Subject: Right hand for our first wearers

Hello,

We are a start-up that fits arm prostheses. Please design a transparent myoelectric hand for us: right side, adult size. Our wearers want to show the works, and our prosthetist wants to spot wear without taking the hand apart. The first five hands must be with wearers in four months. After that we expect 40 a year, with changes between batches.

The hand should hold a key against the side of the fingers, and a small object between thumb and fingertips. The fingers should settle round uneven things. Each fingertip and the thumb tip must carry 0.25 kg. Closing from fully open may take 2.5 s. A grip must hold with the power off, and the wearer must be able to let go by hand when the battery is flat. Thumbs hit table edges, and such a knock must not strip the drive. We want to replace a damaged finger on our own bench without scrapping the rest. Use is indoors and dry.

The hand may weigh 500 g. It may be 215 mm long from the wrist face to the longest fingertip, and 85 mm wide without the thumb.

Our forearm socket is fixed. Its adaptor has a spigot for a 28 mm bore, 12 mm long, and four M3 bolts round it on a 36 by 14 mm rectangle. The socket holds a 7.4 V battery, the main switch and two electrodes. They reach the hand by a four-core lead with a locking 2 mm pitch plug in the middle of the spigot. The supply gives 3 A at most, and we plan for 16 W with every drive at its rated load. Motors and control must be in the hand.

Our builder is a prototype workshop with CNC machines, sheet-metal and laser work, several kinds of 3D printer, small moulding and casting, and electronics assembly. It buys in heat treatment, plating and catalogue parts.

Regards

# The design

## What the grip asks of the drives

A weight of 0.25 kg is 2.45 N on a fingertip. The worst place is near 10° at the knuckle. The coupled tip turns about 2.5 times as fast as the finger there, so the pad acts on a lever of about 122 mm. Holding without power calls for drives that lock themselves. Two electrodes give "open" and "close" and leave no signal for posing the thumb.

## Fitting the drives into 85 mm

| Choice | Alternative | Why it loses |
|---|---|---|
| One motor per finger, folded beside its screw | One motor and balance bars | A bar between rods about 18 mm apart tilts 39° when one finger is blocked and its neighbour runs its 14.7 mm. One fault stops all four fingers. |
| | Motor in line behind the screw | The drive grows to 44 + 34.5 = 78.5 mm. Even in a 215 mm hand the little finger has about 81 mm, so 2.5 mm is left for coupling and cables. |
| Thumb swung by hand, flexed by a motor | Two thumb motors | The electrodes have no signal to steer the second one. |
| Self-locking screw and worm | Spur gears with a brake | Five brakes need room, and a flat battery must still let go. |

Each finger drive is 14.5 mm wide. Four of them, 17.5 to 18.7 mm apart, make a palm about 77 mm wide.

## A finger pulled by a screw

A 12 mm gear motor gives 0.05 N m rated. Gears of 24 and 16 teeth bring that to 0.033 N m on an M5 screw with 0.8 mm lead. Without loss this is 2π × 0.0333 / 0.0008 = 262 N. Screw and gears pass about 27%, so the rod pulls 70 N, and 110 N at the 0.9 A limit.

At the worst place the rod works on 7.1 mm: 2.45 × 122 / 7.1 = 42 N. If the guides take a quarter, the drive needs 56 N, and it has 70 N. At 450 rpm the rod runs at 9 mm/s and closes the finger in 1.6 s, or 1.9 s with a slow approach to its stops.

The 6 mm link between rod and finger leans by up to 50°, so it pushes the rod sideways with up to 1.2 times the pull. An aluminium rod therefore slides in a brass guide tube, which spreads the load into the resin cap and housing. The screw's collar pulls on a thrust ball bearing at the end of that tube. A push on the finger's back lands on a shim in the housing.

A resin coupler, pinned behind the knuckle, curls the fingertip as the first segment turns.

## Pivots in printed resin

Resin creeps under a clamped screw, so no pivot clamps it. The knuckle pin's shoulder is screwed against a metal nut in the finger's cheek. The outer joints turn on brass sleeves whose screws tighten on the sleeve's own end. Dowels slide through their eyes dry, and only their tails are bonded.

## A thumb that yields before it breaks

A 250:1 motor gives 0.083 N m. Through a worm and an 18-tooth wheel at 42% efficiency that is 0.083 × 18 × 0.42 = 0.63 N m, rated at 0.6. The payload needs 2.45 N × 0.102 m = 0.25 N m. The worm has its own bearings, so the motor's shaft only turns it.

A self-locking worm would take every knock on its teeth. A cone clutch inside the wheel slips first. Two nested disc springs press with 456 N, and 456 × 0.12 × (3.6 / sin 8° + 2.8) = 1.6 N m. The teeth then carry 1.6 / 0.0063 = 254 N, or 254 / (6 × 0.7 × 0.41) = 148 MPa, and hard-drawn phosphor bronze yields only above 250 MPa.

For the two grips the wearer pushes the thumb down 1.9 mm, swings it 68° and lets a spring seat it on three steel pins. A grip of 45 N at 35 mm loads the lock with 1.6 N m, or 133 N a pin. The pins therefore stand in a steel plate.

The screw that holds the thumb's post is 60 mm long. One of 80 mm would stand 19 mm out of the wrist face, where the forearm socket is; this one ends just inside the face and has 6 mm of thread in the sleeve.

## What forty hands a year can be made from

Printing and bar work need no tooling, and they allow changes between batches.

| Pieces | Material | Process, and what it asks |
|---|---|---|
| Palm, cover, actuator housings and caps, finger and thumb segments, tips, couplers, thumb base | clear resin | resin printing; pivot holes and bearing seats are reamed |
| Lead screw, rod guide, rod fork, knuckle nut, sleeves, motor plate, spring collar | brass C360 | turned or milled |
| Rod | aluminium 6061-T6 | turned |
| Clutch hub, motor gear, swivel cap and sleeve | aluminium 7075-T6 | turned, then milled, hobbed or drilled; anodised, except the swivel sleeve |
| Screw gear, drive link | steel C45 | hobbed; milled; blackened |
| Drive nut, knuckle pin, thumb pivot, lock plate | stainless steel 303 | turned; the plate is milled |
| Worm | 16MnCr5 | turned, case-hardened, ground, polished |
| Worm wheel, swivel tube | phosphor bronze | turned, milled; the wheel's gaps follow the worm |
| Swivel spring | stainless steel 304 | coiled |
| Control board | FR4 | four layers |

Motors, bearings, bushes, disc springs, dowels, screws and connectors are bought.

## Wires through a moving hand

Four flat six-core cables fold in the hollow between gears and wrist. The thumb's sleeved cable hangs in a loop, so that the thumb can swing, and returns through a slot in the wrist block, where a tie takes its pull. The supply lead has slack, so the board is plugged outside the hand, laid in and slid under the palm's back.

## Building it, and taking a finger off

The four actuators are assembled first, laid in from the palm side and held by two M2 screws each from the back. The fingers follow, the middle one first, because its pins pass the ring finger's place. Then come the thumb's post, the thumb and the board.

A finger comes off by its knuckle pin and two dowels, which are warmed with a soldering iron and pushed out. To take out an actuator as well, the cover and board come off, so that its cable can be unplugged. The middle one also needs the thumb's post off.

## Check against the brief

The wrist misses one need, to carry a leaning wearer. The metal frame for it is not in the model below yet, and no hand goes to a wearer before the frame is designed and has passed its load test.

- **Five hands in four months, then 40 a year:** to be tested; nothing waits for a mould, but the wrist's frame is still to be designed.
- **Transparent:** met in the printed structure, which is clear; the wrist's frame must leave the drives in sight.
- **Spotting wear:** met only in part. Gears, worm and links show, but screw, nut and rod run inside a brass tube. A slot in the tube, or a limit for the play felt at the fingertip, is to be worked out.
- **Key and fingertip grips:** the thumb locks at 20° and 88°; to be tested with wearers.
- **Uneven objects:** met; each finger has its own drive.
- **0.25 kg per tip:** met by calculation. A finger gives 70 × 0.75 × 7.1 / 122 = 3.1 N at its worst place, the thumb 0.6 / 0.102 = 5.9 N.
- **Closing in 2.5 s:** met without load, at 1.9 s.
- **Grip holds without power:** to be tested. The worm's lead angle is 4.9° against a friction angle of about 6.5°, which is a small margin. If the thumb creeps open, the worm needs a smaller lead angle.
- **Letting go without power:** to be tested. The screw gears lie open to the palm and are rolled by hand; the thumb is swung aside.
- **Knock on the thumb:** the clutch protects the teeth; to be tested. After slipping open, the thumb's heel lands on resin.
- **Finger replaced on the bench:** met, with a soldering iron. For the middle and ring fingers a neighbour may have to come off first, since their pins pass it.
- **Indoors and dry:** met; there are no seals.
- **500 g:** to be weighed with the wrist's metal frame; without it the estimate is 390 to 450 g.
- **215 mm long, 85 mm wide:** met, at 194 and about 77 mm.
- **Adaptor:** met at spigot and bolts. A 28 mm cup, 13 mm deep, centres it, and its bolts clamp the wrist block. Resin creeps under them, so the metal frame must take their clamping too. The plug's depth is to be tested, as the hand's connector stands 3.5 mm into the cup.
- **Motors and control in the hand:** met; the board lies behind the finger drives.
- **3 A:** to be tested. Five motors at their limit draw 5 × 0.54 A, and 2.8 A with the electronics. That leaves only 7%, so the controller must hold the battery's current under 2.9 A.
- **16 W:** just missed. The drives take (4 × 0.57 + 0.40) A × 6 V = 16.1 W, and the electronics at least 0.06 A × 3.3 V = 0.2 W. The controller must cap the motors somewhat below 6 V; the closing time has room for that.

These are the weak spots. The first must change, the second is accepted, and the third is to be tested:

- The wrist is not one to lean on: 5 N m there gives an estimated 30 MPa in the resin. Wearers will lean on it when they get up, and a break means a fall, so a metal frame must carry the load from the adaptor's bolts into the palm. Its size is to be worked out for a leaning wearer and proved by a load test; it costs some of the clear view and of the last 50 g.
- Fingers have no clutch, so a hard knock breaks a coupler or first segment. The brief expects damaged fingers and asks for a drive that survives knocks only at the thumb, so a spare finger fitted on the bench will do.
- The thumb's cable loop hangs about 19 mm below the wrist face. The forearm socket is fixed, so its room for the loop is to be tested. If there is too little, the cable must take another way.

design.py (build123d, millimetres) builds the pieces and their assembly, and ends with product, the parts list, where each made piece names the folder of its shop programs. Its other words: bodies: what moves as one, the first standing still; joins: how the copies of a body hold; joints: a tree, each at 0 in the pose drawn; flexible: thin and springy; stops: copies that meet at the end of a range; loops: pins that close a linkage; couples: gears, screws, belts and cables; springs: their two ends; cables: drawn only; order: each copy with the way it comes from, and how far; show: about six seconds of the product at work; stands: false if it is held, hung or bolted down; mounted: what a wall, door or bench holds; yearly: how many are made in a year; spec: the ratings, loads, sizes and flows of such a product; drives: what moves each axis; tools: tool points with their payload. Part 1 of 3:

FILE: design.py
import math
from bisect import bisect
from functools import cache
from itertools import accumulate

from build123d import *


# Myoelectric right hand in clear resin. The hand's frame has z = 0 on the wrist face; the palm faces -y.

BOND = 0.1  # glue line round a pin or in a bay, as printed
BED = 0.15  # glue line where a printed or milled outline lies in a printed pocket
SIDE_PLAY = 0.2  # beside each moving resin face
RUN = 0.1  # on the diameter of a drilled resin pivot
PIVOT_PLAY = 0.06  # off a turned pin that runs in reamed resin
REAMED = 0.03  # on the diameter of a reamed seat
LEAD_IN = 0.3
LINE_W, LINE_DEPTH = 0.4, 0.2  # the fine seams round the fingertips and the thumb's motor block

# Fingers: x and z of the actuator's front, fan about y, arch about z, knuckle angle as posed, fingertip length
FINGERS = {
    "little": (-27.4, 76.5, -2.5, 2, 9, 34),
    "ring": (-8.7, 88, -1, -1.5, 13, 41),
    "middle": (8.8, 98, 0, -2.5, 13, 43),
    "index": (27.4, 88, 2.5, -6, 13, 41),
}
KNUCKLE_RANGE = 90

# Actuator: the origin is on the rod's axis, in the cap's front
HOUSING_W, HOUSING_L, HOUSING_TOP, HOUSING_R = 14.5, 44, -6.5, 2
CAP_L, CAP_BACK = 7.5, 6.5
# One brass tube guides the rod in its land and the nut's flange in its bore, so the link's side load stays in metal
GUIDE_D, GUIDE_BORE, GUIDE_L, GUIDE_LIP, GUIDE_EDGE = 10, 9, 24.4, 2, 0.1
LAND_D, LAND_L, SLIDE_PLAY = 8.5, 7, 0.05
GUIDE_Z = -GUIDE_LIP - GUIDE_L
# The cap's tang bears against the root of the knuckle's lug, and two screws from the back of the hand draw it into the palm
TANG_L, TANG_BACK, TANG_R, TANG_SEAT, TANG_SCREWS = 5.4, 10.8, 0.8, 19, (-4.4, 4.4)
TANG_Z = TANG_L / 2 - CAP_L
INSERT_D, INSERT_L = 3, 4
# A grip pulls the screw's collar against an F5-10M on the guide's end; a push on the finger's back lays it on a shim on the web
SCREW_THRUST, SCREW_SHIM, SCREW_FLOAT, SCREW_COLLAR_D, SCREW_COLLAR_L = (5, 10, 4), (5, 10, 0.5), 0.15, 7.938, 1.5
SHOULDER_Z = GUIDE_Z - SCREW_THRUST[2]
WEB_Z = SHOULDER_Z - SCREW_COLLAR_L - SCREW_FLOAT - SCREW_SHIM[2]
WEB_T, WEB_BORE, WEB_RELIEF, RUN_OUT = 3, 6, 8.4, 1.6  # the bore is relieved over the web, where its reamer ends
MODULE, SCREW_TEETH, MOTOR_TEETH, BACKLASH = 0.6, 16, 24, 0.06
MOTOR_Y = MODULE * (SCREW_TEETH + MOTOR_TEETH) / 2
MOTOR_WALL = 1.3
MOTOR_D, MOTOR_L, GEARHEAD_D, GEARHEAD_L, MOTOR_BOSS = 12, 23.5, 10, 11, 3.98
MOTOR_SHAFT, MOTOR_FLAT, MOTOR_FLAT_L, MOTOR_SHAFT_L, MOTOR_SCREWS = 2, 0.7, 7, 16, 7.6
MOTOR_FACE = MOTOR_WALL - HOUSING_L
# A nose of the housing holds a bush next to the motor's gear, in one reamed hole with the motor's boss
NOSE_W, NOSE_H, NOSE_L, MOTOR_BUSH, MOTOR_BUSH_OUT = 11.2, 7.2, 5, (2.03, 4, 4), 1.6
NOSE_Z = -HOUSING_L - NOSE_L
BEARING_BORE, BEARING_D, BEARING_W, FLANGE_D, FLANGE_W = 4, 9, 4, 10.3, 1  # F684ZZ; the journal slides in it, so it takes no thrust
BEARING_Z, BEARING_SEAT = -HOUSING_L - FLANGE_W, BEARING_W - FLANGE_W + 0.1
GEAR_L, GEAR_FACE, GEAR_HUB_D, GEAR_GAP, GEAR_SET = 11.7, 6, 9.9, 0.3, 2.9
GEAR_Z = BEARING_Z - GEAR_GAP
MOTOR_GEAR_L, MOTOR_GEAR_FACE, MOTOR_GEAR_HUB, MOTOR_GEAR_SET = 7.5, 4, 7.4, 5.8
MOTOR_GEAR_Z = MOTOR_FACE - MOTOR_SHAFT_L + MOTOR_GEAR_L  # flush with the shaft's end
SCREW_D, SCREW_LEAD, SCREW_L, SCREW_SEAT_D, SCREW_SEAT_L = 5, 0.8, 26.4, 4.99, 2.3  # from the collar's front
SCREW_RELIEF_D, SCREW_RELIEF, JOURNAL_D, JOURNAL_L, SCREW_FLAT, SCREW_FLAT_W = 3.8, 1.6, 3.99, 23.6, 1, 3.3
NOTCH_Z = GEAR_Z - GEAR_SET - SHOULDER_Z
ROD_D, ROD_BORE, ROD_L, SPIGOT_D, FORK_HOLLOW = LAND_D - SLIDE_PLAY, 6.5, 26.3, 6.46, (5, 3.5)
NUT_FLANGE_D, NUT_FLANGE, NUT_L, NUT_EDGE = GUIDE_BORE - SLIDE_PLAY, 2.5, 7, 0.1  # greased; it stops on the land and on the thrust bearing
FORK_PIN_Z, FORK_H, FORK_SPIGOT, FORK_SLOT, FORK_FLOOR, FORK_R = 3.5, 6.1, 4, 3.2, 0.9, 4
LINK_L, LINK_W, LINK_NECK, LINK_EYE, LINK_SMALL_EYE, LINK_STEP, LINK_FLARE = 6, 5, 3, 2.5, 2.3, 2.9, 1.587
PIN_D, DRIVE_PIN_L, SHORT_PIN_L, PIN_PRESS, PIN_MOUTH = 2, 16, 8, 0.02, 2.4

# Finger linkage, as (y, z); the segment's origin is the knuckle, the fingertip's the middle joint
KNUCKLE = (7, 15.8)
ANCHOR = (KNUCKLE[0] + 7, KNUCKLE[1] + 8)
SEGMENT_L, DRIVE_PIN = 39.5, (-5, 10.5)
CRANK_L, CRANK_ANGLE, COUPLER_L = 10.3, 32, 40.9  # the crank leans to the palm from the fingertip's axis
# The knurled nut is bonded in one cheek, the pin's shoulder is screwed hard against it, and the pin turns in the lug
KNUCKLE_LUG_HOLE, KNUCKLE_CHEEK_HOLE, KNUCKLE_HEAD_L = 3.5, 4.5, 3.6
KNUCKLE_PIN_D, KNUCKLE_HEAD_D = KNUCKLE_LUG_HOLE - PIVOT_PLAY, KNUCKLE_CHEEK_HOLE - REAMED
NUT_KNURL = 0.1  # pressed so deep, the knurl's crests rise as far, and still slip into the cheek
KNUCKLE_NUT_D = KNUCKLE_HEAD_D - 2 * NUT_KNURL
KNUCKLE_THREAD, KNUCKLE_STUD_L, KNUCKLE_RELIEF, DRIVER_SLOT = 2.5, 3.6, (1.9, 0.9), (1.2, 0.8)
LUG_W, LUG_R, LUG_NOSE_R, LUG_BACK = 9.2, 4, 3.6, 20.5
KNUCKLE_PIN_L = LUG_W + 2 * SIDE_PLAY
COUPLER_W, COUPLER_DEPTH, COUPLER_EYE, ANCHOR_EYE = 3.6, 4, 3.1, 2.6
FINGER_EYE = 4.4  # both eyes of a finger's coupler, which bear the drive's peak in a closed fist
SLOT_W, FINGER_EYE_ROOM = COUPLER_W + 2 * SIDE_PLAY, FINGER_EYE + 2 * SIDE_PLAY
EYE_WAY_IN = 1.6  # the segment goes over the coupler so far off its place, so that the eye passes between bridge and back
EARS_W, EAR_R, CRANK_EAR_R, JOINT_HOLE, JOINT_W = 10.4, 4, 3.5, 3.2, 13.8
WINDOW_W = EARS_W + 2 * SIDE_PLAY
# Each outer pivot is a slotted sleeve through both cheeks; its screw tightens on the sleeve's end and clamps no resin
SLEEVE_D, SLEEVE_HEAD_D, SLEEVE_HEAD, SLEEVE_EDGE, HEAD_SEAT_D = JOINT_HOLE - PIVOT_PLAY, 4, 1, 0.15, 4.4
SLEEVE_SLOT, SLEEVE_THREAD, SLEEVE_DRILLED, SLEEVE_END_PLAY = (1.2, 0.5), 6, 7.2, 0.2
CRANK_SEAT = EARS_W / 2 - SLEEVE_HEAD
JOINT_SLEEVE_L, COUPLER_SLEEVE_L = JOINT_W + SLEEVE_END_PLAY, CRANK_SEAT + EARS_W / 2 + SLEEVE_END_PLAY
CHEEK_R, BRIDGE, BRIDGE_UNDER, WALL_TOP, SEGMENT_BACK = 4.4, (14.2, 22.5), -6.4, -3.8, (22, 32.5, 4.2)
# Rows: z, half width, palm side, back, fullness
SEGMENT_ROWS = [(-6, 8.3, -8.2, 7, 4.5), (2, 8.6, -8.4, 7, 4.5), (11, 8.4, -9.2, 6.8, 4), (21, 7.7, -8.8, 6.2, 3.6), (30, 7.5, -7.4, 6, 4), (39, 8, -6, 6, 4), (46, 7.6, -6, 6, 4)]
# Rows: share of the length, half width, palm side, back, fullness
TIP_ROWS = [(0.15, 7.1, -7.2, 5.6, 3.4), (0.3, 6.8, -6.2, 6.2, 3.2), (0.48, 6.4, -4.8, 6.6, 3), (0.66, 6.4, -5.4, 5.8, 2.8), (0.82, 6.4, -6, 4, 2.8), (1, 5.7, -5.2, 2.1, 3)]
TIP_BASE = ((-8, 12.6), (7, 7))  # the slanted face behind the ears
TIP_LINE = 0.48  # share of the length

# Palm. Rows: z, the two sides at the front, the two sides at the back, palm side, back, front corner, back corner
PALM_ROWS = [(0, -25, 23, -26.5, 23.2, -9, 23.5, 10, 12), (5, -26.2, 23.5, -28, 23.8, -9, 23.7, 10, 12), (10, -26.8, 23.2, -30, 23.6, -8.8, 24.2, 7, 13), (16, -28.8, 24.6, -35.6, 25.5, -8.6, 25.6, 3, 14),
             (21, -31.6, 29, -39, 30.5, -8.5, 26.8, 1, 14), (28, -33.8, 33, -38.6, 36, -8.5, 27.6, 1, 11), (36, -35, 35.2, -37.6, 38, -8.5, 27.8, 1, 8), (52, -35.8, 35.8, -37.6, 38.2, -8.5, 27.8, 1, 8),
             (70, -36.2, 36.6, -38, 38.6, -8.5, 27.8, 1, 8), (83, -36.4, 36.8, -38, 38.6, -8.5, 24.2, 1, 9), (99, -36.4, 36.8, -38, 38.6, -8.5, 21.5, 1, 9)]
PALM_FRONT = [(-40, 75.5), (-18.4, 76.3), (-16.9, 80), (-16.9, 87), (-0.7, 87.3), (0.4, 97), (17.8, 97), (20.4, 87.6), (36, 87), (40, 82)]
PALM_WALL, PALM_RIM, WRIST_L = 1.6, -5, 16.5
HAUNCH, HAUNCH_Z = (0.5, 2.8), (22, 32)  # the flaring side walls are so much thicker at the wrist, and taper between these heights
LITTLE_WAY_IN = 8  # its gear goes in at a slant, under the leaning wall
LEDGE_L, LEDGE_W, FLOOR_Y = 3, 1.5, 20.45  # a ledge backs each actuator, and a floor ties the pockets' walls together
SADDLES, WALL_WINDOW = (-39, -10), (5.5, -30, 24, 12)  # between its saddles a pocket is relieved, and the middle one's walls have a window: y, z, length, width
WRIST_AT, WRIST_CUP_D, WRIST_CUP_L = (-1, 7), 28, 13
# The cup only centres the forearm socket's adaptor; the adaptor's four M3 bolts and ISO 4032 nuts clamp the block's thick sides on its flange
WRIST_BOLTS, WRIST_BOLT_HOLE, WRIST_NUT = (36, 14), 3.4, (5.7, 2.8)
WRIST_SOCKET, WRIST_PINS = (10, 5.3, 7), (-3, -1, 1, 3)
BOARD_W, BOARD_L, BOARD_T, BOARD_R, BOARD_Y, BOARD_Z, BOARD_HOLE = 58, 34, 1, 1, 21.9, 36, 2.2
BOARD_SCREWS = [(-17.3, 59), (17.3, 59)]
COVER_W, COVER_Z, COVER_IN, COVER_OUT, POST_D = 69, (41.5, 77.5), 26.2, 27.8, 5.4
BOARD_SLIDE = COVER_Z[0] - BOARD_Z + 1.5  # the palm's back is whole as far as the cover; the board is plugged, laid in and slid under it
COVER_Y = BOARD_Y + BOARD_T
SOCKETS = {"little": -24, "ring": -14, "middle": -4, "supply": 4.9, "thumb": 13.9, "index": 24}  # x on the board's lower edge
CORE_D, CORE_PITCH, CORE_Y, CABLE_WAY = 0.8, 1, 19.85, 7.4
THUMB_CABLE_D, INLET_AT, INLET_W, INLET_SLANT, TIE_OUT = 4.8, (12, 20.5), 8.2, 45, 5.4  # a slot in the wrist block passes the thumb's cable with its plug

# Thumb swivel, on the hand's frame
SWIVEL_AT, SWIVEL_POSE, SWIVEL_OPPOSED = (10.5, -13), 20, 88
SWIVEL_RANGE = (SWIVEL_POSE, SWIVEL_OPPOSED)
TUBE_D, TUBE_BORE, TUBE_Z, NECK_D = 6, 3.2, (7, 59), 5  # plain and full wherever it is bent; only the neck in the lock plate is thinner
CAP_KEY, FOOT_KEY, KEY_PLAY, FOOT_KEY_L = (2.1, 1.3), (2.3, 1.65), 0.02, 3  # three flats at each end: their distance from the axis, and the socket's corner
SLEEVE_FLANGE_D, SLEEVE_FLANGE, SLEEVE_FLAT, SLEEVE_BODY_D, BOSS_R = 9.2, 4, 3.9, 7.5, 5.9
SWIVEL_BUSH = (6.04, 7, 6)
COLLAR_D, COLLAR_L = 9, 5
SPRING_D, SPRING_WIRE, SPRING_COILS, SPRING_FREE = 7.8, 0.8, 5, 17.5
CARRIER_D, CARRIER_Z, CARRIER_WINDOW, CARRIER_NOTCH = 12.4, (32.5, 54.5), (41.5, 49.5), (235, 1.3)
SPRING_L = CARRIER_Z[0] - WRIST_L - COLLAR_L
KNOB_D, KNOB_L, KNOB_BOSS_D, KNOB_BOSS, KNOB_EDGES = 11.6, 5.6, 7, 0.6, (0.3, 0.7)
# The thumb is pushed down by SWIVEL_LIFT to swing; its spring then seats it on three pins, beside the fingers or opposed
LOCK_PIN_D, LOCK_PIN_L, LOCK_R, LOCK_OUT, LOCK_PINS, SWIVEL_LIFT = 1.5, 6, 4, 2.7, (90, 210, 330), 1.9
LOCK_PLATE_D, LOCK_PLATE_T, LOCK_TAIL, LOCK_TAIL_R, LOCK_HOLE, LOCK_SLOT, LOCK_SLOT_W = 11, 3, 9, 2.5, 1.55, 1.1, 1.6
NECK_Z = CARRIER_Z[1] - LOCK_PLATE_T - SWIVEL_LIFT  # its shoulder ends the push
KEY_L = TUBE_Z[1] - CARRIER_Z[1]

# Thumb drive: the origin is on the motor's axis, x runs along the motor, z toward the wheel
THUMB_MOTOR_AT, THUMB_ELEVATION, N20_FACE, PIVOT = (31, 45.2), 40, -1, (14.5, 10.5)
WORM_MODULE, WORM_PD, WORM_FLANK, WHEEL_TEETH, WORM_BACKLASH = 0.7, 8.2, 25, 18, 0.06  # the flank's angle is the pressure angle
WHEEL_D, WHEEL_W, WHEEL_ROOT_W, WHEEL_ROOT_H, THROAT_R = 14.4, 6, 0.5, 0.25, 3.5  # the throat lies round the worm's axis
WORM_LEAD = math.pi * WORM_MODULE
THUMB_ANCHOR = (PIVOT[0] + 9.9, PIVOT[1] - 3)
N20_W, N20_H, N20_GEARS, N20_CAN, N20_SCREWS, N20_SHAFT, N20_FLAT, N20_SHAFT_L = 12, 10, 9, 15, 9, 3, 1, 13
PLATE_W, PLATE_H, PLATE_T, PLATE_R, PLATE_FLOOR, PLATE_PLAY = 12.3, 10.3, 2.8, 0.5, 1.5, 0.1
N20_BOSS, PLATE_PILOT = 4, 0.6  # the plate takes the motor's boss, and its pilot stands in the bearings' seat
CROSS_X, THRUST_X = N20_FACE + PLATE_T / 2, N20_FACE + PLATE_T + PLATE_PILOT
MOTOR_SCREW_HOLE, MOTOR_SCREW_SEAT = 1.8, 3.4
# Motor, plate and worm slide in from the rear as one, and two screws across the plate hold them
CROSS_SCREWS, CROSS_SCREW_L, CROSS_SEAT, CROSS_SEAT_D, CROSS_HOLE, CROSS_THREAD = (-3.65, 3.65), 16, 8.3, 3.5, 1.7, 4
SEAM = 1.6  # where the head leaves the base
CREASE_X, CREASE_R, CREASE_PATH = 4.4, 1.5, (10.7, -8.4, 8.7, 3.1)  # round the head's neck; its path is a row like those below
# The worm runs in a ball bearing and a bush of its own, so the motor's shaft only turns it
WORM_THRUST, WORM_NEAR, PIVOT_BEARING = (5, 10, 4), (6, 10, 3), (5, 8, 2.5)  # F5-10M, MR106ZZ, MR85ZZ: bore, outside, width
WORM_FAR = (3, 5, 3)  # sintered bronze, shut in behind the shim; it takes the side load of a push on the thumb's back
RING_PLAY, BUSH_PLAY = 0.01, 0.03  # off the worm's ground journals
WORM_JOURNALS = (WORM_THRUST[0] - RING_PLAY, WORM_NEAR[0] - RING_PLAY, WORM_FAR[0] - BUSH_PLAY)
BACK_BEARING = (4, 8, 3)  # MR84ZZ, on the pivot's end beyond its thread
WORM_SHIM, WORM_FLOAT, NEAR_GAP = (4, 8, 0.5), 0.1, 0.2  # the thrust bearing takes the grip, and this shim a push on the thumb's back
WORM_HUB_D, WORM_THREAD, WORM_STEP_D, WORM_STEP, WORM_SET, WORM_MOUTH, WORM_ROOM = 6.4, (12, 18), 3.9, 0.35, 10.8, 9.8, 10.1
WORM_SHOULDER = THRUST_X + WORM_THRUST[2]
WORM_NEAR_X, WORM_FAR_X = WORM_SHOULDER + NEAR_GAP, WORM_THREAD[1] + WORM_FLOAT + WORM_SHIM[2]
WORM_START, WORM_HUB_X, WORM_END = THRUST_X + LEAD_IN, WORM_NEAR_X + WORM_NEAR[2], WORM_FAR_X + WORM_FAR[2]
WORM_BORE_END = N20_FACE + N20_SHAFT_L + 1
# The pivot's bearings are bonded by their outer rings; warmed, they come out with a drift
PIVOT_L, HEAD_W, HEAD_CHEEK_R, HEAD_REACH, TONGUE_W, TONGUE_R, THUMB_ANCHOR_D, THUMB_ANCHOR_L = 20, 20.4, 7, 15.4, 12, 6.3, 2.5, 16
PIVOT_RING_R, PIVOT_RING, HEEL_ANGLE = 5.6, 0.5, -6  # the heel lands flat on the head when the thumb is open
PIVOT_FLOOR, BACK_FLOOR = PIVOT_L / 2 - PIVOT_BEARING[2], HEAD_W / 2 - BACK_BEARING[2]
PIVOT_SEATS = ((-1, PIVOT_BEARING, PIVOT_FLOOR), (1, BACK_BEARING, BACK_FLOOR))
# Slip clutch, along the pivot from the wheel's middle to the thumb's far side. The pivot screws into a hub whose tail is keyed in the segment,
# and its collar presses the wheel onto the hub's cone through two nested disc springs, so no resin is clamped.
# Neck and tail are bonded in their pocket, so that they cannot pry it open; warmed, the hub is pushed out
HUB_HOLE, HUB_CONE, HUB_TAIL, HUB_TAIL_W, HUB_TAIL_R, HUB_TAIL_ANGLE, HUB_TAIL_PLAY = 8, 8, 13.5, 4, 1.3, 25, 0.05  # the cone's angle is to its axis
CLUTCH_DISC, DISC_CONE, DISC_SQUEEZE, CLUTCH_SHIM = (5.2, 10, 0.5), 0.25, 0.125, (5.06, 10, 0.2)  # DIN 2093 A 10 and DIN 988: bore, outside, thickness
RECESS_D, RECESS_L, TAKE_UP = 10.2, 1, 0.3  # the springs lie in the wheel's face, and the hub ends short of them
PIVOT_COLLAR_HOLE, PIVOT_PITCH, PIVOT_THREAD_L, PIVOT_RELIEF, HUB_THREAD_L = 6.5, 0.5, 4.2, (4.3, 1.1), 4.6
HUB_D, PIVOT_COLLAR_D = HUB_HOLE - REAMED, PIVOT_COLLAR_HOLE - REAMED
RECESS_Z, HUB_KEY_Z = RECESS_L - WHEEL_W / 2, WHEEL_W / 2 + SIDE_PLAY
DISC_Z, HUB_END = RECESS_Z - CLUTCH_SHIM[2], RECESS_Z + TAKE_UP
PIVOT_COLLAR_Z = DISC_Z - 2 * CLUTCH_DISC[2] - DISC_CONE + DISC_SQUEEZE
THUMB_L, THUMB_POSE, THUMB_RANGE, THUMB_CHEEK_R = 48.3, 5, (3, 65), 6
THUMB_BOSS_D, THUMB_BOSS_W = 7.5, 17.4  # round the middle joint's screw
THUMB_CRANK_L, THUMB_CRANK_ANGLE, THUMB_COUPLER_L, THUMB_EAR_R = 12.1, 25, 49.4, 4.7
# Rows across the motor: z, half width, rear, front, fullness
BASE_ROWS = [(-9.6, 9.9, -24.5, SEAM, 5), (0, 10.1, -25, SEAM, 5), (4, 9.9, -25, SEAM, 5), (7.5, 8.6, -25, SEAM, 4.5), (11, 8.4, -24, SEAM, 4.2), (16, 8.2, -21.5, SEAM, 4), (20.6, 7.4, -19, 0.4, 3.4),
             (25.2, 5.6, -17, -8.5, 2.6)]
BASE_GROOVE, BASE_LINE = (-12, 5.2), (-17, 6)  # the line's x, and the z where it ends
# The head's outline on its middle plane and on its cheeks, as (x, z)
HEAD_MIDDLE = [(-4, -7.5), (1, -7.5), (8, -7.4), (16, -6.9), (22.4, -4.2), (26.3, 1), (27.7, 6), (26.3, 10.3), (22.3, 12.7), (19, 15.9), (14.5, 17.5), (9.6, 15.6), (7.3, 10.8), (4.5, 7.7), (0, 7.4), (-4, 7.4)]
HEAD_CHEEK = [(-2, -2.6), (2, -2.6), (8, -2.2), (13.5, -0.6), (17.4, 2.4), (19.6, 5.4), (20.4, 8), (20.5, 10.5), (19.9, 13), (18.1, 15.2), (14.5, 16.4), (10.4, 14.8), (8.5, 10.5), (6.6, 4.6), (2, 3), (-2, 3)]
# Rows: x, half width, back, palm side, fullness
THUMB_ROWS = [(-8, 7, -8, 7, 3.4), (0, 7.6, -8, 8.8, 3.4), (6, 8, -7.8, 10.9, 3.2), (14, 8.2, -7.7, 11.6, 3), (22, 8.2, -8.6, 11.5, 3), (31, 8.1, -9.6, 10.6, 3),
              (39, 8.1, -9.5, 8.3, 3), (48, 8.3, -9.1, 6.8, 3.2), (56, 7.8, -8.4, 6.6, 3.2)]
THUMB_TIP_ROWS = [(2, 7.6, -9.2, 5, 2.8), (10, 8, -9.1, 5.6, 2.8), (17, 8.3, -9.2, 6.2, 2.6), (35.5, 8.4, -9.3, 7.2, 2.5)]
THUMB_TIP_BASE = ((4, -10), (18, 7))

UP, DOWN = (Align.CENTER, Align.CENTER, Align.MIN), (Align.CENTER, Align.CENTER, Align.MAX)
ALONG_Z = Plane((0, 0, 0), x_dir=(0, 0, 1), z_dir=(0, 1, 0))
ACROSS_MOTOR = Plane((0, 0, 0), x_dir=(0, 0, 1), z_dir=(1, 0, 0))
ALONG_MOTOR = Plane((0, 0, 0), x_dir=(0, 1, 0), z_dir=(1, 0, 0))
INLET = Pos(*INLET_AT, WRIST_L) * Rot(INLET_SLANT, 0, 0)


# Plane geometry and lofted bodies

def polar(r, angle, at=(0, 0)):
    return at[0] + r * math.cos(math.radians(angle)), at[1] + r * math.sin(math.radians(angle))


def bearing_of(a, b):
    return math.degrees(math.atan2(b[1] - a[1], b[0] - a[0]))


def turned(p, angle, at=(0, 0)):
    return polar(math.hypot(*p), bearing_of((0, 0), p) + angle, at)


def crank_pin(joint, crank, anchor, coupler):
    """Where a crossed coupler from the anchor meets the crank, on the palm side of the joint."""
    span = math.dist(joint, anchor)
    return polar(crank, bearing_of(joint, anchor) - math.degrees(math.acos((crank**2 + span**2 - coupler**2) / (2 * crank * span))), joint)


def finger_pose(angle):
    """Middle joint, crank pin, drive pin and the fork pin's height at a knuckle angle."""
    joint, drive = turned((0, SEGMENT_L), angle, KNUCKLE), turned(DRIVE_PIN, angle, KNUCKLE)
    return joint, crank_pin(joint, CRANK_L, ANCHOR, COUPLER_L), drive, drive[1] - math.sqrt(LINK_L**2 - drive[0] ** 2)


ROD_OUT, ROD_IN = finger_pose(0)[3], finger_pose(KNUCKLE_RANGE)[3]
CRANK = polar(CRANK_L, 90 + CRANK_ANGLE)
THUMB_CRANK = polar(THUMB_CRANK_L, THUMB_CRANK_ANGLE)


def even(rows, count):
    """Rows at even steps, on curves that pass through the given ones and never overshoot them."""
    steps = [math.hypot(b[0] - a[0], max(abs(v - u) for u, v in zip(a[1:4], b[1:4]))) for a, b in zip(rows, rows[1:])]
    rates = [[(v - u) / h for u, v in zip(a, b)] for a, b, h in zip(rows, rows[1:], steps)]
    slopes = [rates[0], *([2 * p * q / (p + q) if p * q > 0 else 0 for p, q in zip(a, b)] for a, b in zip(rates, rates[1:])), rates[-1]]
    out = []
    for i in range(count):
        s, k = i * sum(steps) / (count - 1), 0
        while k < len(steps) - 1 and s > steps[k]:
            s, k = s - steps[k], k + 1
        t, h = s / steps[k], steps[k]
        out.append([(1 + 2 * t) * (1 - t) ** 2 * a + t * (1 - t) ** 2 * h * p + t * t * (3 - 2 * t) * b + t * t * (t - 1) * h * q for a, b, p, q in zip(rows[k], rows[k + 1], slopes[k], slopes[k + 1])])
    return out


def section(x, half, low, high, n):
    """A full oval across X; n = 2 is an ellipse, 6 nearly square."""
    edges = []
    for way in (1, -1):
        turns = [k * math.pi / 200 for k in range(201)]
        rise = [math.sin(t) ** (2 / n) if 0 < k < 200 else 0 for k, t in enumerate(turns)]
        fine = [Vector(x, half * math.copysign(abs(math.cos(t)) ** (2 / n), math.cos(t)), (low + high + way * (high - low) * r) / 2) for t, r in zip(turns, rise)]
        run = [0, *accumulate((b - a).length for a, b in zip(fine, fine[1:]))]
        spots = [(bisect(run, s := run[-1] * k / 12) - 1, s) for k in range(1, 12)]
        points = [fine[0], *(fine[i] + (fine[i + 1] - fine[i]) * ((s - run[i]) / (run[i + 1] - run[i])) for i, s in spots), fine[-1]]
        edges.append(Edge.make_spline(points, [Vector(0, 0, k * way * run[-1] / 12) for k in (1, -1)], parameters=list(range(13)), scale=False))
    return Wire(edges)


def closed_end(row, depth, dome):
    """Rows that close an end over that depth: a dome, or a flat with a round edge."""
    x, half, low, high, n = row
    out = []
    for f in (0.15, 0.3, 0.45, 0.6, 0.75, 0.87, 0.96, 1):
        side, top = ((1 - f) * half, (1 - f) * (high - low) / 2) if dome else ((1 - f) * abs(depth),) * 2
        out.append((x + depth * (1 - math.sqrt(1 - f * f)), half - side, low + top, high - top, n))
    return out


def body(rows, start=None, end=None, at=Plane.XY):
    """A smooth solid through rows along X. start, end: (depth, dome or not)."""
    first = closed_end(rows[0], *start) if start else rows[:1]
    last = closed_end(rows[-1], -end[0], end[1])[::-1] if end else rows[-1:]
    return Solid.make_loft([at * section(*row) for row in even([*first, *rows[1:-1], *last], 28 if start or end else 14)])


def pebble(middle, cheek, half, fullness=2.6):
    """A smooth solid across Y, from one flat cheek through the middle outline to the other."""
    sections = []
    for k in range(-6, 7):
        turn = math.radians(13.5 * abs(k))
        out = math.sin(turn) / math.sin(math.radians(81))
        share = 1 - (1 - (0.985 * out) ** fullness) ** (1 / fullness)
        share /= 1 - (1 - 0.985**fullness) ** (1 / fullness)
        points = [Vector(a + (c - a) * share, math.copysign(half * out, k), b + (d - b) * share) for (a, b), (c, d) in zip(middle, cheek)]
        sections.append(Wire([Edge.make_spline(points, parameters=list(range(len(points)))), Edge.make_line(points[-1], points[0])]))
    return Solid.make_loft(sections)


def lobes(plane, *circles):
    """The outline round circles (centre, radius), as a belt lies round pulleys."""
    with BuildSketch(plane) as outline:
        for centre, radius in circles:
            with Locations(centre):
                Circle(radius)
        make_hull()
    return outline.sketch


def outline(plane, *corners, radius=0):
    with BuildSketch(plane) as flat:
        with BuildLine():
            Polyline(*corners, close=True)
        make_face()
        if radius:
            fillet(flat.vertices(), radius)
    return flat.sketch


def disc(plane, centre, radius):
    with BuildSketch(plane) as flat:
        with Locations(centre):
            Circle(radius)
    return flat.sketch


def sector(plane, centre, radius, start, end):
    with BuildSketch(plane) as flat:
        with BuildLine():
            arc = CenterArc(centre, radius, start, end - start)
            Polyline(arc @ 1, centre, arc @ 0)
        make_face()
    return flat.sketch


def fine_line(solid, plane):
    """The groove of a seam round a solid, where that plane cuts it."""
    cut = plane.to_local_coords(solid.intersect(Face.make_rect(100, 100, plane)).faces()[0])
    with BuildSketch(plane.offset(-LINE_W / 2)) as ring:
        Rectangle(100, 100)
        add(Face(cut.outer_wire().offset_2d(-LINE_DEPTH)), mode=Mode.SUBTRACT)
    return Solid.extrude(ring.sketch.face(), plane.z_dir * LINE_W)


def half_section(*corners):
    """The (radius, z) profile of a turned piece."""
    return outline(Plane.XZ, *corners)


def tube_section(outside, bore, length, edge=0.2):
    return half_section((bore / 2, 0), (outside / 2 - edge, 0), (outside / 2, edge), (outside / 2, length - edge), (outside / 2 - edge, length), (bore / 2, length))


def key_socket(plane, flat, corner):
    """The room for three flats of the swivel tube; each faces a lock pin."""
    return outline(plane, *(polar(2 * (flat + KEY_PLAY), at + 180) for at in LOCK_PINS), radius=corner)


def gear_outline(module, teeth, backlash):
    """Involute teeth of 20 degrees, the first on +x."""
    pitch = module * teeth / 2
    base, tip, root = pitch * math.cos(math.radians(20)), pitch + module, pitch - 1.25 * module
    involute = lambda r: math.tan(a := math.acos(min(base / r, 1))) - a
    thickness = module * math.pi / 2 - backlash
    half = lambda r: math.degrees(thickness / (2 * pitch) + involute(pitch) - involute(r))
    radii = [low := max(base, root), (low + tip) / 2, tip]
    edges = []
    for k in range(teeth):
        at = 360 * k / teeth
        for way in (-1, 1):
            edges.append(Edge.make_three_point_arc(*(polar(r, at + way * half(r)) for r in radii)))
            if root < base:
                edges.append(Edge.make_line(polar(root, at + way * half(base)), polar(base, at + way * half(base))))
        edges.append(Edge.make_three_point_arc(*(polar(tip, at + way * half(tip)) for way in (-1, 0, 1))))
        edges.append(Edge.make_three_point_arc(*(polar(root, at + a) for a in (half(low), 180 / teeth, 360 / teeth - half(low)))))
    return Face(Wire.combine(edges)[0])


def finger_frame(name):
    x, z, fan, arch, *_ = FINGERS[name]
    return Pos(x, 0, z) * Rot(0, fan, 0) * Rot(0, 0, arch)


def actuator_section(z, grow=0, top=HOUSING_TOP):
    half = HOUSING_W / 2 + grow
    with BuildSketch(Plane.XY.offset(z)) as flat:
        with BuildLine():
            FilletPolyline((-half, MOTOR_Y), (-half, top), (half, top), (half, MOTOR_Y), radius=HOUSING_R)
            ThreePointArc((half, MOTOR_Y), (0, MOTOR_Y + half), (-half, MOTOR_Y))
        make_face()
    return flat.sketch


# Palm

@cache
def palm_body(wall=0):
    """The palm's skin; with a wall, the room inside it, open to the palm side."""
    sections = []
    for z, left, right, back_left, back_right, y0, y1, front, back in even(PALM_ROWS, 36):
        if wall:
            reach = 4 / (y1 - y0)
            little, thumb = (wall + more * min(max((HAUNCH_Z[1] - z) / (HAUNCH_Z[1] - HAUNCH_Z[0]), 0), 1) for more in HAUNCH)
            left, right = left + (left - back_left) * reach + little, right + (right - back_right) * reach - thumb
            back_left, back_right, y0, y1, front, back = back_left + little, back_right - thumb, y0 - 4, y1 - wall, 1, back - wall
        with BuildSketch(Plane.XY.offset(z)) as flat:
            Polygon((left, y0), (right, y0), (back_right, y1), (back_left, y1), align=None)
            corners = flat.vertices().group_by(Axis.Y)
            fillet(corners[0], front)
            fillet(flat.vertices().group_by(Axis.Y)[-1], back)
        sections.append(flat.sketch.face().outer_wire())
    return Solid.make_loft(sections)


@cache
def palm_hollow():
    """The room between the wrist block and the actuators' ends, where the gears turn and the cables fold."""
    ends = [z - HOUSING_L - LEDGE_L for _, z, *_ in FINGERS.values()]
    steps = (-45, -22.5, -4, 22.5, 45)
    with BuildPart() as hollow:
        extrude(outline(Plane.XZ, (-45, WRIST_L), *((x, z) for k, z in enumerate(ends) for x in steps[k:k + 2]), (45, WRIST_L)), amount=40, both=True)
        add(palm_body(PALM_WALL), mode=Mode.INTERSECT)
        with Locations((0, BOARD_Y, BOARD_Z + 1)):
            Box(100, 20, 60, align=(Align.CENTER, Align.MIN, Align.MIN), mode=Mode.SUBTRACT)
    return hollow.part


@cache
def knuckle_lug():
    with BuildPart() as lug:
        extrude(lobes(Plane.YZ, (KNUCKLE, LUG_R), (ANCHOR, LUG_NOSE_R), ((CAP_BACK + 1.4, -3), 1), ((LUG_BACK - 1, -3), 1)), amount=LUG_W / 2, both=True)
        extrude(disc(Plane.XY, (0, 0), ROD_D / 2 + LEAD_IN), amount=30, both=True, mode=Mode.SUBTRACT)
        extrude(outline(Plane.YZ, (0, KNUCKLE[1]), (KNUCKLE[0] + 1, ANCHOR[1] - FINGER_EYE_ROOM), (LUG_BACK, ANCHOR[1] - FINGER_EYE_ROOM), (LUG_BACK, 30), (0, 30)), amount=SLOT_W / 2, both=True, mode=Mode.SUBTRACT)
        for centre, d in ((KNUCKLE, KNUCKLE_LUG_HOLE), (ANCHOR, PIN_D + REAMED)):
            extrude(disc(Plane.YZ, centre, d / 2), amount=LUG_W, both=True, mode=Mode.SUBTRACT)
    return lug.part


@cache
def actuator_pocket():
    rear, front, half = -HOUSING_L - LEDGE_L - 1, TANG_L - CAP_L, HOUSING_W / 2 + BED
    with BuildPart() as pocket:
        extrude(Pos(0, -BED) * actuator_section(-HOUSING_L - BED, BED, -20), amount=HOUSING_L - CAP_L + 2 * BED)
        extrude(actuator_section(rear, -LEDGE_W, -20), amount=LEDGE_L + 2)  # the nose and the gear's hub pass between the ledges
        # the cap's back and its tang are seated
        extrude(outline(Plane.YZ, (-20, -CAP_L), (TANG_BACK, -CAP_L), (TANG_BACK, front), (CAP_BACK + TANG_R, front), (CAP_BACK, front + TANG_R), (CAP_BACK, 0), (CAP_BACK - 3, 3), (-20, 3)),
                amount=half, both=True)
        for x in TANG_SCREWS:
            extrude(disc(Plane.XZ, (x, TANG_Z), 1.1), amount=-TANG_SEAT)
            extrude(disc(Plane.XZ.offset(-TANG_SEAT), (x, TANG_Z), 2), amount=-12)
        # the cable runs under the floor, and rises behind the motor's gear
        extrude(outline(Plane.YZ, (MOTOR_Y, -CAP_L), (FLOOR_Y, -CAP_L), (FLOOR_Y, 2 - HOUSING_L), (COVER_Y, -HOUSING_L), (COVER_Y, rear), (MOTOR_Y, rear)), amount=CABLE_WAY / 2, both=True)
    return pocket.part


@cache
def pocket_relief():
    half, (rear, front) = HOUSING_W / 2 + BED, SADDLES
    with BuildPart() as relief:
        extrude(outline(Plane.XY.offset(rear), (-half, 0), (half, 0), (half, MOTOR_Y + half), (-half, MOTOR_Y + half), radius=HOUSING_R), amount=front - rear)
    return relief.part


def slanted_way():
    edge = polar(HOUSING_W / 2 + BED + 0.05, LITTLE_WAY_IN, (0, MOTOR_Y))
    with BuildPart() as wedge:
        extrude(outline(Plane.XY.offset(-HOUSING_L - BED), edge, (0, MOTOR_Y), (0, -14), polar(27, LITTLE_WAY_IN - 90, edge)), amount=HOUSING_L + 2 * BED - CAP_L)
        for back, length in ((TANG_BACK, TANG_L), (CAP_BACK + TANG_R, TANG_L + TANG_R), (CAP_BACK, CAP_L + 3)):
            corner = (HOUSING_W / 2 + 0.4, back)
            extrude(outline(Plane.XY.offset(-CAP_L), (LUG_W / 2 + 1, back), (LUG_W / 2 + 1, -14), polar(25, LITTLE_WAY_IN - 90, corner), corner), amount=length)
    return wedge.part


def wall_windows():
    y, z, length, width = WALL_WINDOW
    with BuildPart() as window:
        with BuildSketch(Plane.YZ):
            with Locations((y, z)):
                SlotOverall(length, width, rotation=90)
        extrude(amount=HOUSING_W, both=True)
    return window.part


def board_bay(y, low, high):
    half = BOARD_W / 2 + 0.3
    return outline(Plane.XZ.offset(-y), (-half, low), (half, low), (half, high), (-half, high))


def beyond_palm():
    return outline(Plane.XZ, *PALM_FRONT, (40, 105), (-40, 105))


def sleeve_flange(z, grow=0):
    """Its flat clocks the thumb's post in the palm."""
    with BuildSketch(Plane.XY.offset(z)) as flat:
        Circle(SLEEVE_FLANGE_D / 2 + grow)
        with Locations((0, SLEEVE_FLAT + grow)):
            Rectangle(SLEEVE_FLANGE_D, 2, align=(Align.CENTER, Align.MIN), mode=Mode.SUBTRACT)
    return flat.sketch

def make_palm():
    with BuildPart() as palm:
        add(palm_body())
        extrude(beyond_palm(), amount=40, both=True, mode=Mode.SUBTRACT)
        with Locations((FINGERS["little"][0], PALM_RIM, WRIST_L)):
            Box(80, 10, 90, align=(Align.MIN, Align.MAX, Align.MIN), mode=Mode.SUBTRACT)
        add(palm_hollow(), mode=Mode.SUBTRACT)
        for name in FINGERS:
            add(finger_frame(name) * pocket_relief(), mode=Mode.SUBTRACT)
        for at in BOARD_SCREWS:  # bosses of the inserts
            extrude(disc(Plane.XZ.offset(-BOARD_Y), at, INSERT_D + BOND), amount=BOARD_Y - MOTOR_Y)
        for name in FINGERS:
            add(finger_frame(name) * knuckle_lug())
            add(finger_frame(name) * actuator_pocket(), mode=Mode.SUBTRACT)
        add(finger_frame("little") * slanted_way(), mode=Mode.SUBTRACT)
        add(finger_frame("middle") * wall_windows(), mode=Mode.SUBTRACT)
        # seat of the back cover and the board
        with Locations((0, COVER_Y, COVER_Z[0])):
            Box(COVER_W, 10, COVER_Z[1] - COVER_Z[0], align=(Align.CENTER, Align.MIN, Align.MIN), mode=Mode.SUBTRACT)
        extrude(board_bay(BOARD_Y, BOARD_Z - 2, COVER_Z[1]), amount=BOARD_Y - COVER_IN, mode=Mode.SUBTRACT)
        extrude(outline(Plane.XZ.offset(-MOTOR_Y - 6), (-29, 29), (-15.5, 29), (-15.5, 42), (-22, 52), (-29, 52)), amount=MOTOR_Y + 7 - COVER_IN, mode=Mode.SUBTRACT)  # the little finger's cable leaves sideways
        for at in BOARD_SCREWS:
            extrude(disc(Plane.XZ.offset(-BOARD_Y), at, INSERT_D / 2 + BOND), amount=INSERT_L + 1.5, mode=Mode.SUBTRACT)
        # swivel boss, with the sleeve's seat
        x, y = SWIVEL_AT
        extrude(lobes(Plane.XY, (SWIVEL_AT, BOSS_R), ((x - 11, -5), 3), ((x + 5, -3), 3)), amount=WRIST_L - 0.6)
        extrude(Pos(x, y) * sleeve_flange(WRIST_L - SLEEVE_FLANGE, BOND), amount=SLEEVE_FLANGE, mode=Mode.SUBTRACT)
        extrude(disc(Plane.XY, SWIVEL_AT, (SLEEVE_BODY_D + REAMED) / 2), amount=WRIST_L, mode=Mode.SUBTRACT)
        with BuildSketch(Plane(INLET).offset(TIE_OUT)):
            SlotOverall(INLET_W, THUMB_CABLE_D + 2 * BOND)
        extrude(amount=-22, mode=Mode.SUBTRACT)
        with Locations(WRIST_AT):
            Cylinder(WRIST_CUP_D / 2, WRIST_CUP_L, align=UP, mode=Mode.SUBTRACT)
            Cone(WRIST_CUP_D / 2 + 0.5, WRIST_CUP_D / 2, 0.5, align=UP, mode=Mode.SUBTRACT)
            Box(WRIST_SOCKET[0] + 2 * BOND, WRIST_SOCKET[1] + 2 * BOND, WRIST_L + 1, align=UP, mode=Mode.SUBTRACT)
        with BuildSketch(Plane.XY.offset(WRIST_L)):
            with Locations(WRIST_AT), GridLocations(*WRIST_BOLTS, 2, 2):
                RegularPolygon(WRIST_NUT[0] / 2, 6, major_radius=False, rotation=30)
        extrude(amount=-WRIST_NUT[1], mode=Mode.SUBTRACT)
        with Locations(WRIST_AT), GridLocations(*WRIST_BOLTS, 2, 2):
            Cylinder(WRIST_BOLT_HOLE / 2, WRIST_L, align=UP, mode=Mode.SUBTRACT)
    return palm.part


def make_back_cover():
    end = COVER_Z[1] - 2 * PALM_WALL
    with BuildPart() as room:
        with Locations((0, COVER_Y, BOARD_Z)):
            Box(COVER_W - 2 * PALM_WALL, 10, end - BOARD_Z, align=(Align.CENTER, Align.MIN, Align.MIN))
        add(palm_body(PALM_WALL), mode=Mode.INTERSECT)
    with BuildPart() as cover:
        with Locations((0, COVER_Y, COVER_Z[0] + BOND)):
            Box(COVER_W - 2 * BOND, 10, COVER_Z[1] - COVER_Z[0] - 2 * BOND, align=(Align.CENTER, Align.MIN, Align.MIN))
        with Locations((0, BOARD_Y + BOND, COVER_Z[1] - BOND)):  # this lip fills the board's way in
            Box(BOARD_W, BOARD_T, COVER_Z[1] - BOND - end, align=(Align.CENTER, Align.MIN, Align.MAX))
        add(palm_body(), mode=Mode.INTERSECT)
        extrude(beyond_palm(), amount=40, both=True, mode=Mode.SUBTRACT)
        add(room.part, mode=Mode.SUBTRACT)
        for x, z in BOARD_SCREWS:
            extrude(disc(Plane.XZ.offset(-COVER_Y), (x, z), POST_D / 2), amount=COVER_Y - COVER_IN - 0.5)
            with Locations(Plane((x, COVER_OUT + 0.1, z), z_dir=(0, 1, 0))):
                CounterSinkHole(1.1, 2.45, 6, counter_sink_angle=90)
    return cover.part


def make_control_board():
    with BuildPart() as board:
        with BuildSketch():
            RectangleRounded(BOARD_W, BOARD_L, BOARD_R, align=(Align.CENTER, Align.MIN))
            with Locations(*((-x, z - BOARD_Z) for x, z in BOARD_SCREWS)):
                Circle(BOARD_HOLE / 2, mode=Mode.SUBTRACT)
        extrude(amount=BOARD_T)
    return board.part


# Finger actuator

def make_actuator_housing():
    seat, bore, web = (BEARING_D + REAMED) / 2, (GUIDE_D + REAMED) / 2, WEB_Z - WEB_T
    with BuildPart() as housing:
        extrude(actuator_section(-HOUSING_L), amount=HOUSING_L - CAP_L)
        with BuildSketch(Plane.XY.offset(NOSE_Z)):
            with Locations((0, MOTOR_Y)):
                SlotOverall(NOSE_W, NOSE_H)
        extrude(amount=NOSE_L)
        revolve(half_section((0, -HOUSING_L), (seat + 0.2, -HOUSING_L), (seat, 0.2 - HOUSING_L), (seat, BEARING_SEAT - HOUSING_L), (WEB_RELIEF / 2, BEARING_SEAT - HOUSING_L), (WEB_RELIEF / 2, web - 1),
                             (WEB_BORE / 2, web), (WEB_BORE / 2, WEB_Z), (bore + BOND, WEB_Z), (bore + BOND, WEB_Z + RUN_OUT), (bore, WEB_Z + RUN_OUT), (bore, -CAP_L - LEAD_IN),
                             (bore + LEAD_IN, -CAP_L), (0, -CAP_L)), Axis.Z, mode=Mode.SUBTRACT)
        with Locations((0, MOTOR_Y, MOTOR_FACE)):  # the motor's bay
            Cylinder(MOTOR_D / 2 + BOND, HOUSING_L, align=UP, mode=Mode.SUBTRACT)
            Hole(MOTOR_BUSH[1] / 2, MOTOR_WALL + NOSE_L)
            with GridLocations(MOTOR_SCREWS, 0, 2, 1):
                Hole(MOTOR_SCREW_HOLE / 2, MOTOR_WALL + NOSE_L)
        with Locations((0, MOTOR_Y, -CAP_L)):
            Box(CABLE_WAY, 10, 5, align=(Align.CENTER, Align.MIN, Align.MAX), mode=Mode.SUBTRACT)
    return housing.part


def make_actuator_cap():
    bore = (GUIDE_D + REAMED) / 2
    with BuildPart() as cap:
        extrude(actuator_section(-CAP_L), amount=CAP_L)
        split(bisect_by=Plane.XZ.offset(-TANG_BACK), keep=Keep.TOP)
        fillet(cap.edges().group_by(Axis.Z)[-1].sort_by(Axis.Y)[:-1], 0.8)
        extrude(outline(Plane.YZ, (CAP_BACK, TANG_L - CAP_L), (MOTOR_Y, TANG_L - CAP_L), (MOTOR_Y, 2), (CAP_BACK, 2), radius=TANG_R), amount=HOUSING_W, both=True, mode=Mode.SUBTRACT)  # leaves the tang
        for x in TANG_SCREWS:
            extrude(disc(Plane.XZ.offset(-TANG_BACK), (x, TANG_Z), INSERT_D / 2 + BOND), amount=INSERT_L + 0.5, mode=Mode.SUBTRACT)
        revolve(half_section((0, -CAP_L), (bore + LEAD_IN, -CAP_L), (bore, LEAD_IN - CAP_L), (bore, -GUIDE_LIP), (ROD_D / 2 + 0.2, -GUIDE_LIP), (ROD_D / 2 + 0.2, 0), (0, 0)), Axis.Z, mode=Mode.SUBTRACT)
    return cap.part


def make_rod_guide():
    with BuildPart() as guide:
        revolve(tube_section(GUIDE_D, LAND_D, GUIDE_L, GUIDE_EDGE), Axis.Z)
        Cylinder(GUIDE_BORE / 2, GUIDE_L - LAND_L, align=UP, mode=Mode.SUBTRACT)
    return guide.part


def make_finger_motor():
    with BuildPart() as motor:
        Cylinder(GEARHEAD_D / 2, GEARHEAD_L, align=UP)
        with Locations((0, 0, GEARHEAD_L)):
            Cylinder(MOTOR_D / 2, MOTOR_L, align=UP)  # motor and encoder
        Cylinder(MOTOR_BOSS / 2, 1, align=DOWN)
        Cylinder(MOTOR_SHAFT / 2 + 0.02, 10, mode=Mode.SUBTRACT)
        with GridLocations(MOTOR_SCREWS, 0, 2, 1):
            Cylinder(0.8, 2.5, align=UP, mode=Mode.SUBTRACT)
    return motor.part


def make_finger_motor_shaft():
    with BuildPart() as shaft:
        with Locations((0, 0, 5)):
            Cylinder(MOTOR_SHAFT / 2, MOTOR_SHAFT_L + 5, align=DOWN)
        with Locations((MOTOR_FLAT, 0, MOTOR_FLAT_L - MOTOR_SHAFT_L)):
            Box(2, 2, MOTOR_SHAFT_L, align=(Align.MIN, Align.CENTER, Align.MAX), mode=Mode.SUBTRACT)
    return shaft.part


def make_motor_gear():
    tip = MODULE * (MOTOR_TEETH + 2) / 2
    with BuildPart() as gear:
        extrude(gear_outline(MODULE, MOTOR_TEETH, BACKLASH), amount=MOTOR_GEAR_FACE, dir=(0, 0, -1))
        Cylinder(MOTOR_GEAR_HUB / 2, MOTOR_GEAR_L, align=DOWN)
        Cylinder((MOTOR_SHAFT + 0.02) / 2, 3 * MOTOR_GEAR_L, mode=Mode.SUBTRACT)
        extrude(disc(Plane.YZ.offset(0.02), (0, -MOTOR_GEAR_SET), 1), amount=tip, mode=Mode.SUBTRACT)
    return gear.part


def make_screw_gear():
    tip, bore = MODULE * (SCREW_TEETH + 2) / 2, BEARING_BORE / 2
    with BuildPart() as gear:
        revolve(half_section((bore, 0), (GEAR_HUB_D / 2, 0), (GEAR_HUB_D / 2, GEAR_FACE - GEAR_L), (tip + 1, GEAR_FACE - GEAR_L), (tip + 1, -GEAR_L), (bore, -GEAR_L)), Axis.Z)
        extrude(gear_outline(MODULE, SCREW_TEETH, BACKLASH), amount=GEAR_L + 1, both=True, mode=Mode.INTERSECT)
        extrude(disc(Plane.YZ, (0, -GEAR_SET), 1.5), amount=tip, mode=Mode.SUBTRACT)
    return gear.part


def make_lead_screw():
    r, journal, collar, seat, relief = SCREW_D / 2, JOURNAL_D / 2, SCREW_COLLAR_D / 2, SCREW_SEAT_D / 2, SCREW_SEAT_L + SCREW_RELIEF
    with BuildPart() as screw:
        revolve(half_section((0, -JOURNAL_L), (journal - LEAD_IN, -JOURNAL_L), (journal, LEAD_IN - JOURNAL_L), (journal, -SCREW_COLLAR_L), (collar, -SCREW_COLLAR_L), (collar, 0), (seat, 0), (seat, SCREW_SEAT_L),
                             (SCREW_RELIEF_D / 2, SCREW_SEAT_L), (SCREW_RELIEF_D / 2, relief), (r, relief), (r, SCREW_L - 0.6), (r - 0.6, SCREW_L), (0, SCREW_L)), Axis.Z)
        with Locations((SCREW_FLAT, 0, NOTCH_Z)):  # the set screw stands in this notch
            Box(2, 6, SCREW_FLAT_W, align=(Align.MIN, Align.CENTER, Align.CENTER), mode=Mode.SUBTRACT)
    return screw.part


def make_drive_nut():
    with BuildPart() as nut:
        revolve(half_section((SCREW_D / 2, -NUT_FLANGE), (NUT_FLANGE_D / 2 - NUT_EDGE, -NUT_FLANGE), (NUT_FLANGE_D / 2, NUT_EDGE - NUT_FLANGE), (NUT_FLANGE_D / 2, 0), (SPIGOT_D / 2, 0),
                             (SPIGOT_D / 2, NUT_L - NUT_FLANGE - LEAD_IN), (SPIGOT_D / 2 - LEAD_IN, NUT_L - NUT_FLANGE), (SCREW_D / 2, NUT_L - NUT_FLANGE)), Axis.Z)
    return nut.part


def make_rod():
    with BuildPart() as rod:
        revolve(tube_section(ROD_D, ROD_BORE, ROD_L), Axis.Z)
        chamfer(rod.edges().filter_by(GeomType.CIRCLE).group_by(SortBy.RADIUS)[0], 0.2)
    return rod.part


def make_rod_fork():
    r = ROD_D / 2
    with BuildPart() as fork:
        with BuildSketch(Plane.YZ) as ears:
            with Locations((0, FORK_H)):
                Rectangle(ROD_D + 0.02, FORK_H + FORK_SPIGOT, align=(Align.CENTER, Align.MAX))
            fillet(ears.vertices().group_by(Axis.Y)[-1], FORK_R)
        extrude(amount=ROD_D, both=True)
        revolve(half_section((0, -FORK_SPIGOT), (SPIGOT_D / 2 - LEAD_IN, -FORK_SPIGOT), (SPIGOT_D / 2, LEAD_IN - FORK_SPIGOT), (SPIGOT_D / 2, 0), (r, 0), (r, FORK_H + 1), (0, FORK_H + 1)), Axis.Z, mode=Mode.INTERSECT)
        extrude(disc(Plane.XY.offset(-FORK_SPIGOT), (0, 0), FORK_HOLLOW[0] / 2), amount=FORK_HOLLOW[1], mode=Mode.SUBTRACT)
        with Locations((0, 0, FORK_FLOOR)):
            Box(FORK_SLOT, 2 * ROD_D, FORK_H, align=UP, mode=Mode.SUBTRACT)
        extrude(disc(Plane.YZ, (0, FORK_PIN_Z), (PIN_D - PIN_PRESS) / 2), amount=ROD_D, both=True, mode=Mode.SUBTRACT)
        with Locations(Plane((r, 0, FORK_PIN_Z), z_dir=(1, 0, 0))):
            Cone(0, PIN_MOUTH / 2, PIN_MOUTH / 2, align=DOWN, mode=Mode.SUBTRACT)
    return fork.part


def make_drive_link():
    with BuildPart() as link:
        extrude(lobes(Plane.YZ, ((0, 0), LINK_SMALL_EYE), ((0, LINK_L), LINK_EYE)), amount=LINK_W / 2, both=True)
        with BuildSketch(Plane.XZ) as waist:
            with Locations((LINK_NECK / 2, LINK_STEP + LINK_FLARE)):
                Rectangle(4, 10, align=(Align.MIN, Align.MAX))
            fillet(waist.vertices().group_by(Axis.Y)[-1].sort_by(Axis.X)[0], LINK_FLARE)
            mirror(about=Plane.YZ)
        extrude(amount=LINK_W, both=True, mode=Mode.SUBTRACT)
        for z, width in ((0, LINK_NECK), (LINK_L, LINK_W)):
            extrude(disc(Plane.YZ, (0, z), (PIN_D + REAMED) / 2), amount=LINK_W, both=True, mode=Mode.SUBTRACT)
            with Locations(*(Plane((side * width / 2, 0, z), z_dir=(side, 0, 0)) for side in (-1, 1))):
                Cone(0, PIN_MOUTH / 2, PIN_MOUTH / 2, align=DOWN, mode=Mode.SUBTRACT)
    return link.part


# Finger

def make_first_segment():
    start, end, inside = SEGMENT_BACK
    with BuildPart() as segment:
        with BuildSketch(Plane.YZ) as side:
            with Locations((0, 0), (0, SEGMENT_L)):
                Circle(CHEEK_R)
            with BuildLine():
                FilletPolyline((0, 0.2), (-7.6, 0.2), (-10.5, 12), (-10.5, BRIDGE[1] - 1), (WALL_TOP, BRIDGE[1] + 3.5), (WALL_TOP, SEGMENT_L), radius=1.8)
                Polyline((WALL_TOP, SEGMENT_L), (CHEEK_R - 0.2, SEGMENT_L), (7, 28), (7, 14), (CHEEK_R - 0.2, 0.2), (0, 0.2))
            make_face()
        extrude(amount=12, both=True)
        add(body(SEGMENT_ROWS, at=ALONG_Z), mode=Mode.INTERSECT)
        # room for the rod and the lug, the window, and the coupler's way between bridge and back
        rod_room, window = KNUCKLE_PIN_L / 2, WINDOW_W / 2
        extrude(outline(Plane.XZ, (-rod_room, -9), (rod_room, -9), (rod_room, BRIDGE[0]), (-rod_room, BRIDGE[0]), radius=3), amount=12, both=True, mode=Mode.SUBTRACT)
        extrude(outline(Plane.YZ, (BRIDGE_UNDER, 0), (9, 0), (9, start - 6), (inside, start), (inside, BRIDGE[1] + 4), (BRIDGE_UNDER, BRIDGE[1] + 4)), amount=rod_room, both=True, mode=Mode.SUBTRACT)
        extrude(outline(Plane.XZ.offset(-inside), (-window, BRIDGE[1]), (window, BRIDGE[1]), (window, 50), (-window, 50), radius=2.5), amount=20, mode=Mode.SUBTRACT)
        extrude(outline(Plane.YZ, (0, end), (9, end), (9, 50), (0, 50)), amount=window, both=True, mode=Mode.SUBTRACT)
        for centre, d in (((0, 0), KNUCKLE_CHEEK_HOLE), (DRIVE_PIN, PIN_D + REAMED), ((0, SEGMENT_L), JOINT_HOLE)):
            extrude(disc(Plane.YZ, centre, d / 2), amount=12, both=True, mode=Mode.SUBTRACT)
        for way in (-1, 1):  # seats of the screw's head and of the sleeve's
            extrude(disc(Plane.YZ.offset(way * JOINT_W / 2), (0, SEGMENT_L), HEAD_SEAT_D / 2), amount=way * 2, mode=Mode.SUBTRACT)
    return segment.part


def fingertip(length):
    (y0, z0), (y1, z1) = TIP_BASE
    with BuildPart() as tip:
        add(body([(share * length, *row) for share, *row in TIP_ROWS], end=(3, False), at=ALONG_Z))
        add(fine_line(tip.part, Plane.XY.offset(TIP_LINE * length)), mode=Mode.SUBTRACT)
        extrude(outline(Plane.YZ, (y0 - 3, z0), (y0, z0), (y1, z1), (y1 + 3, z1), (y1 + 3, 0), (y0 - 3, 0)), amount=10, both=True, mode=Mode.SUBTRACT)
        with BuildPart(mode=Mode.PRIVATE) as ears:
            extrude(lobes(Plane.YZ, ((0, 0), EAR_R), (CRANK, CRANK_EAR_R), ((2.2, 9), 2), ((-2, 12), 2)), amount=EARS_W / 2, both=True)
            fillet(ears.edges().group_by(Axis.X)[0] + ears.edges().group_by(Axis.X)[-1], 0.6)
        add(ears.part)
        extrude(lobes(Plane.YZ, (CRANK, FINGER_EYE_ROOM), ((CRANK[0] - 8, CRANK[1] + 2), FINGER_EYE_ROOM), ((6, 1), 4), ((-6, -6), 4), ((6, -6), 4)), amount=SLOT_W / 2, both=True, mode=Mode.SUBTRACT)
        for centre in ((0, 0), CRANK):
            extrude(disc(Plane.YZ, centre, JOINT_HOLE / 2), amount=10, both=True, mode=Mode.SUBTRACT)
        extrude(disc(Plane.YZ.offset(CRANK_SEAT), CRANK, HEAD_SEAT_D / 2), amount=5, mode=Mode.SUBTRACT)  # seat of the sleeve's head
    return tip.part


def make_short_fingertip():
    return fingertip(FINGERS["little"][5])


def make_fingertip():
    return fingertip(FINGERS["index"][5])


def make_long_fingertip():
    return fingertip(FINGERS["middle"][5])


def coupler(length, pin, anchor_eye, crank_eye):
    with BuildPart() as link:
        with BuildSketch(Plane.YZ) as side:
            Circle(anchor_eye)
            Rectangle(COUPLER_DEPTH, length, align=(Align.CENTER, Align.MIN))
            with Locations((0, length)):
                Circle(crank_eye)
            fillet([v for v in side.vertices() if abs(abs(v.X) - COUPLER_DEPTH / 2) < 1e-6], 3)
        extrude(amount=COUPLER_W / 2, both=True)
        chamfer(link.edges().group_by(Axis.X)[0] + link.edges().group_by(Axis.X)[-1], LEAD_IN)
        for z, d in ((0, pin + RUN), (length, JOINT_HOLE)):
            extrude(disc(Plane.YZ, (0, z), d / 2), amount=COUPLER_W, both=True, mode=Mode.SUBTRACT)
    return link.part


def make_coupler():
    return coupler(COUPLER_L, PIN_D, FINGER_EYE, FINGER_EYE)
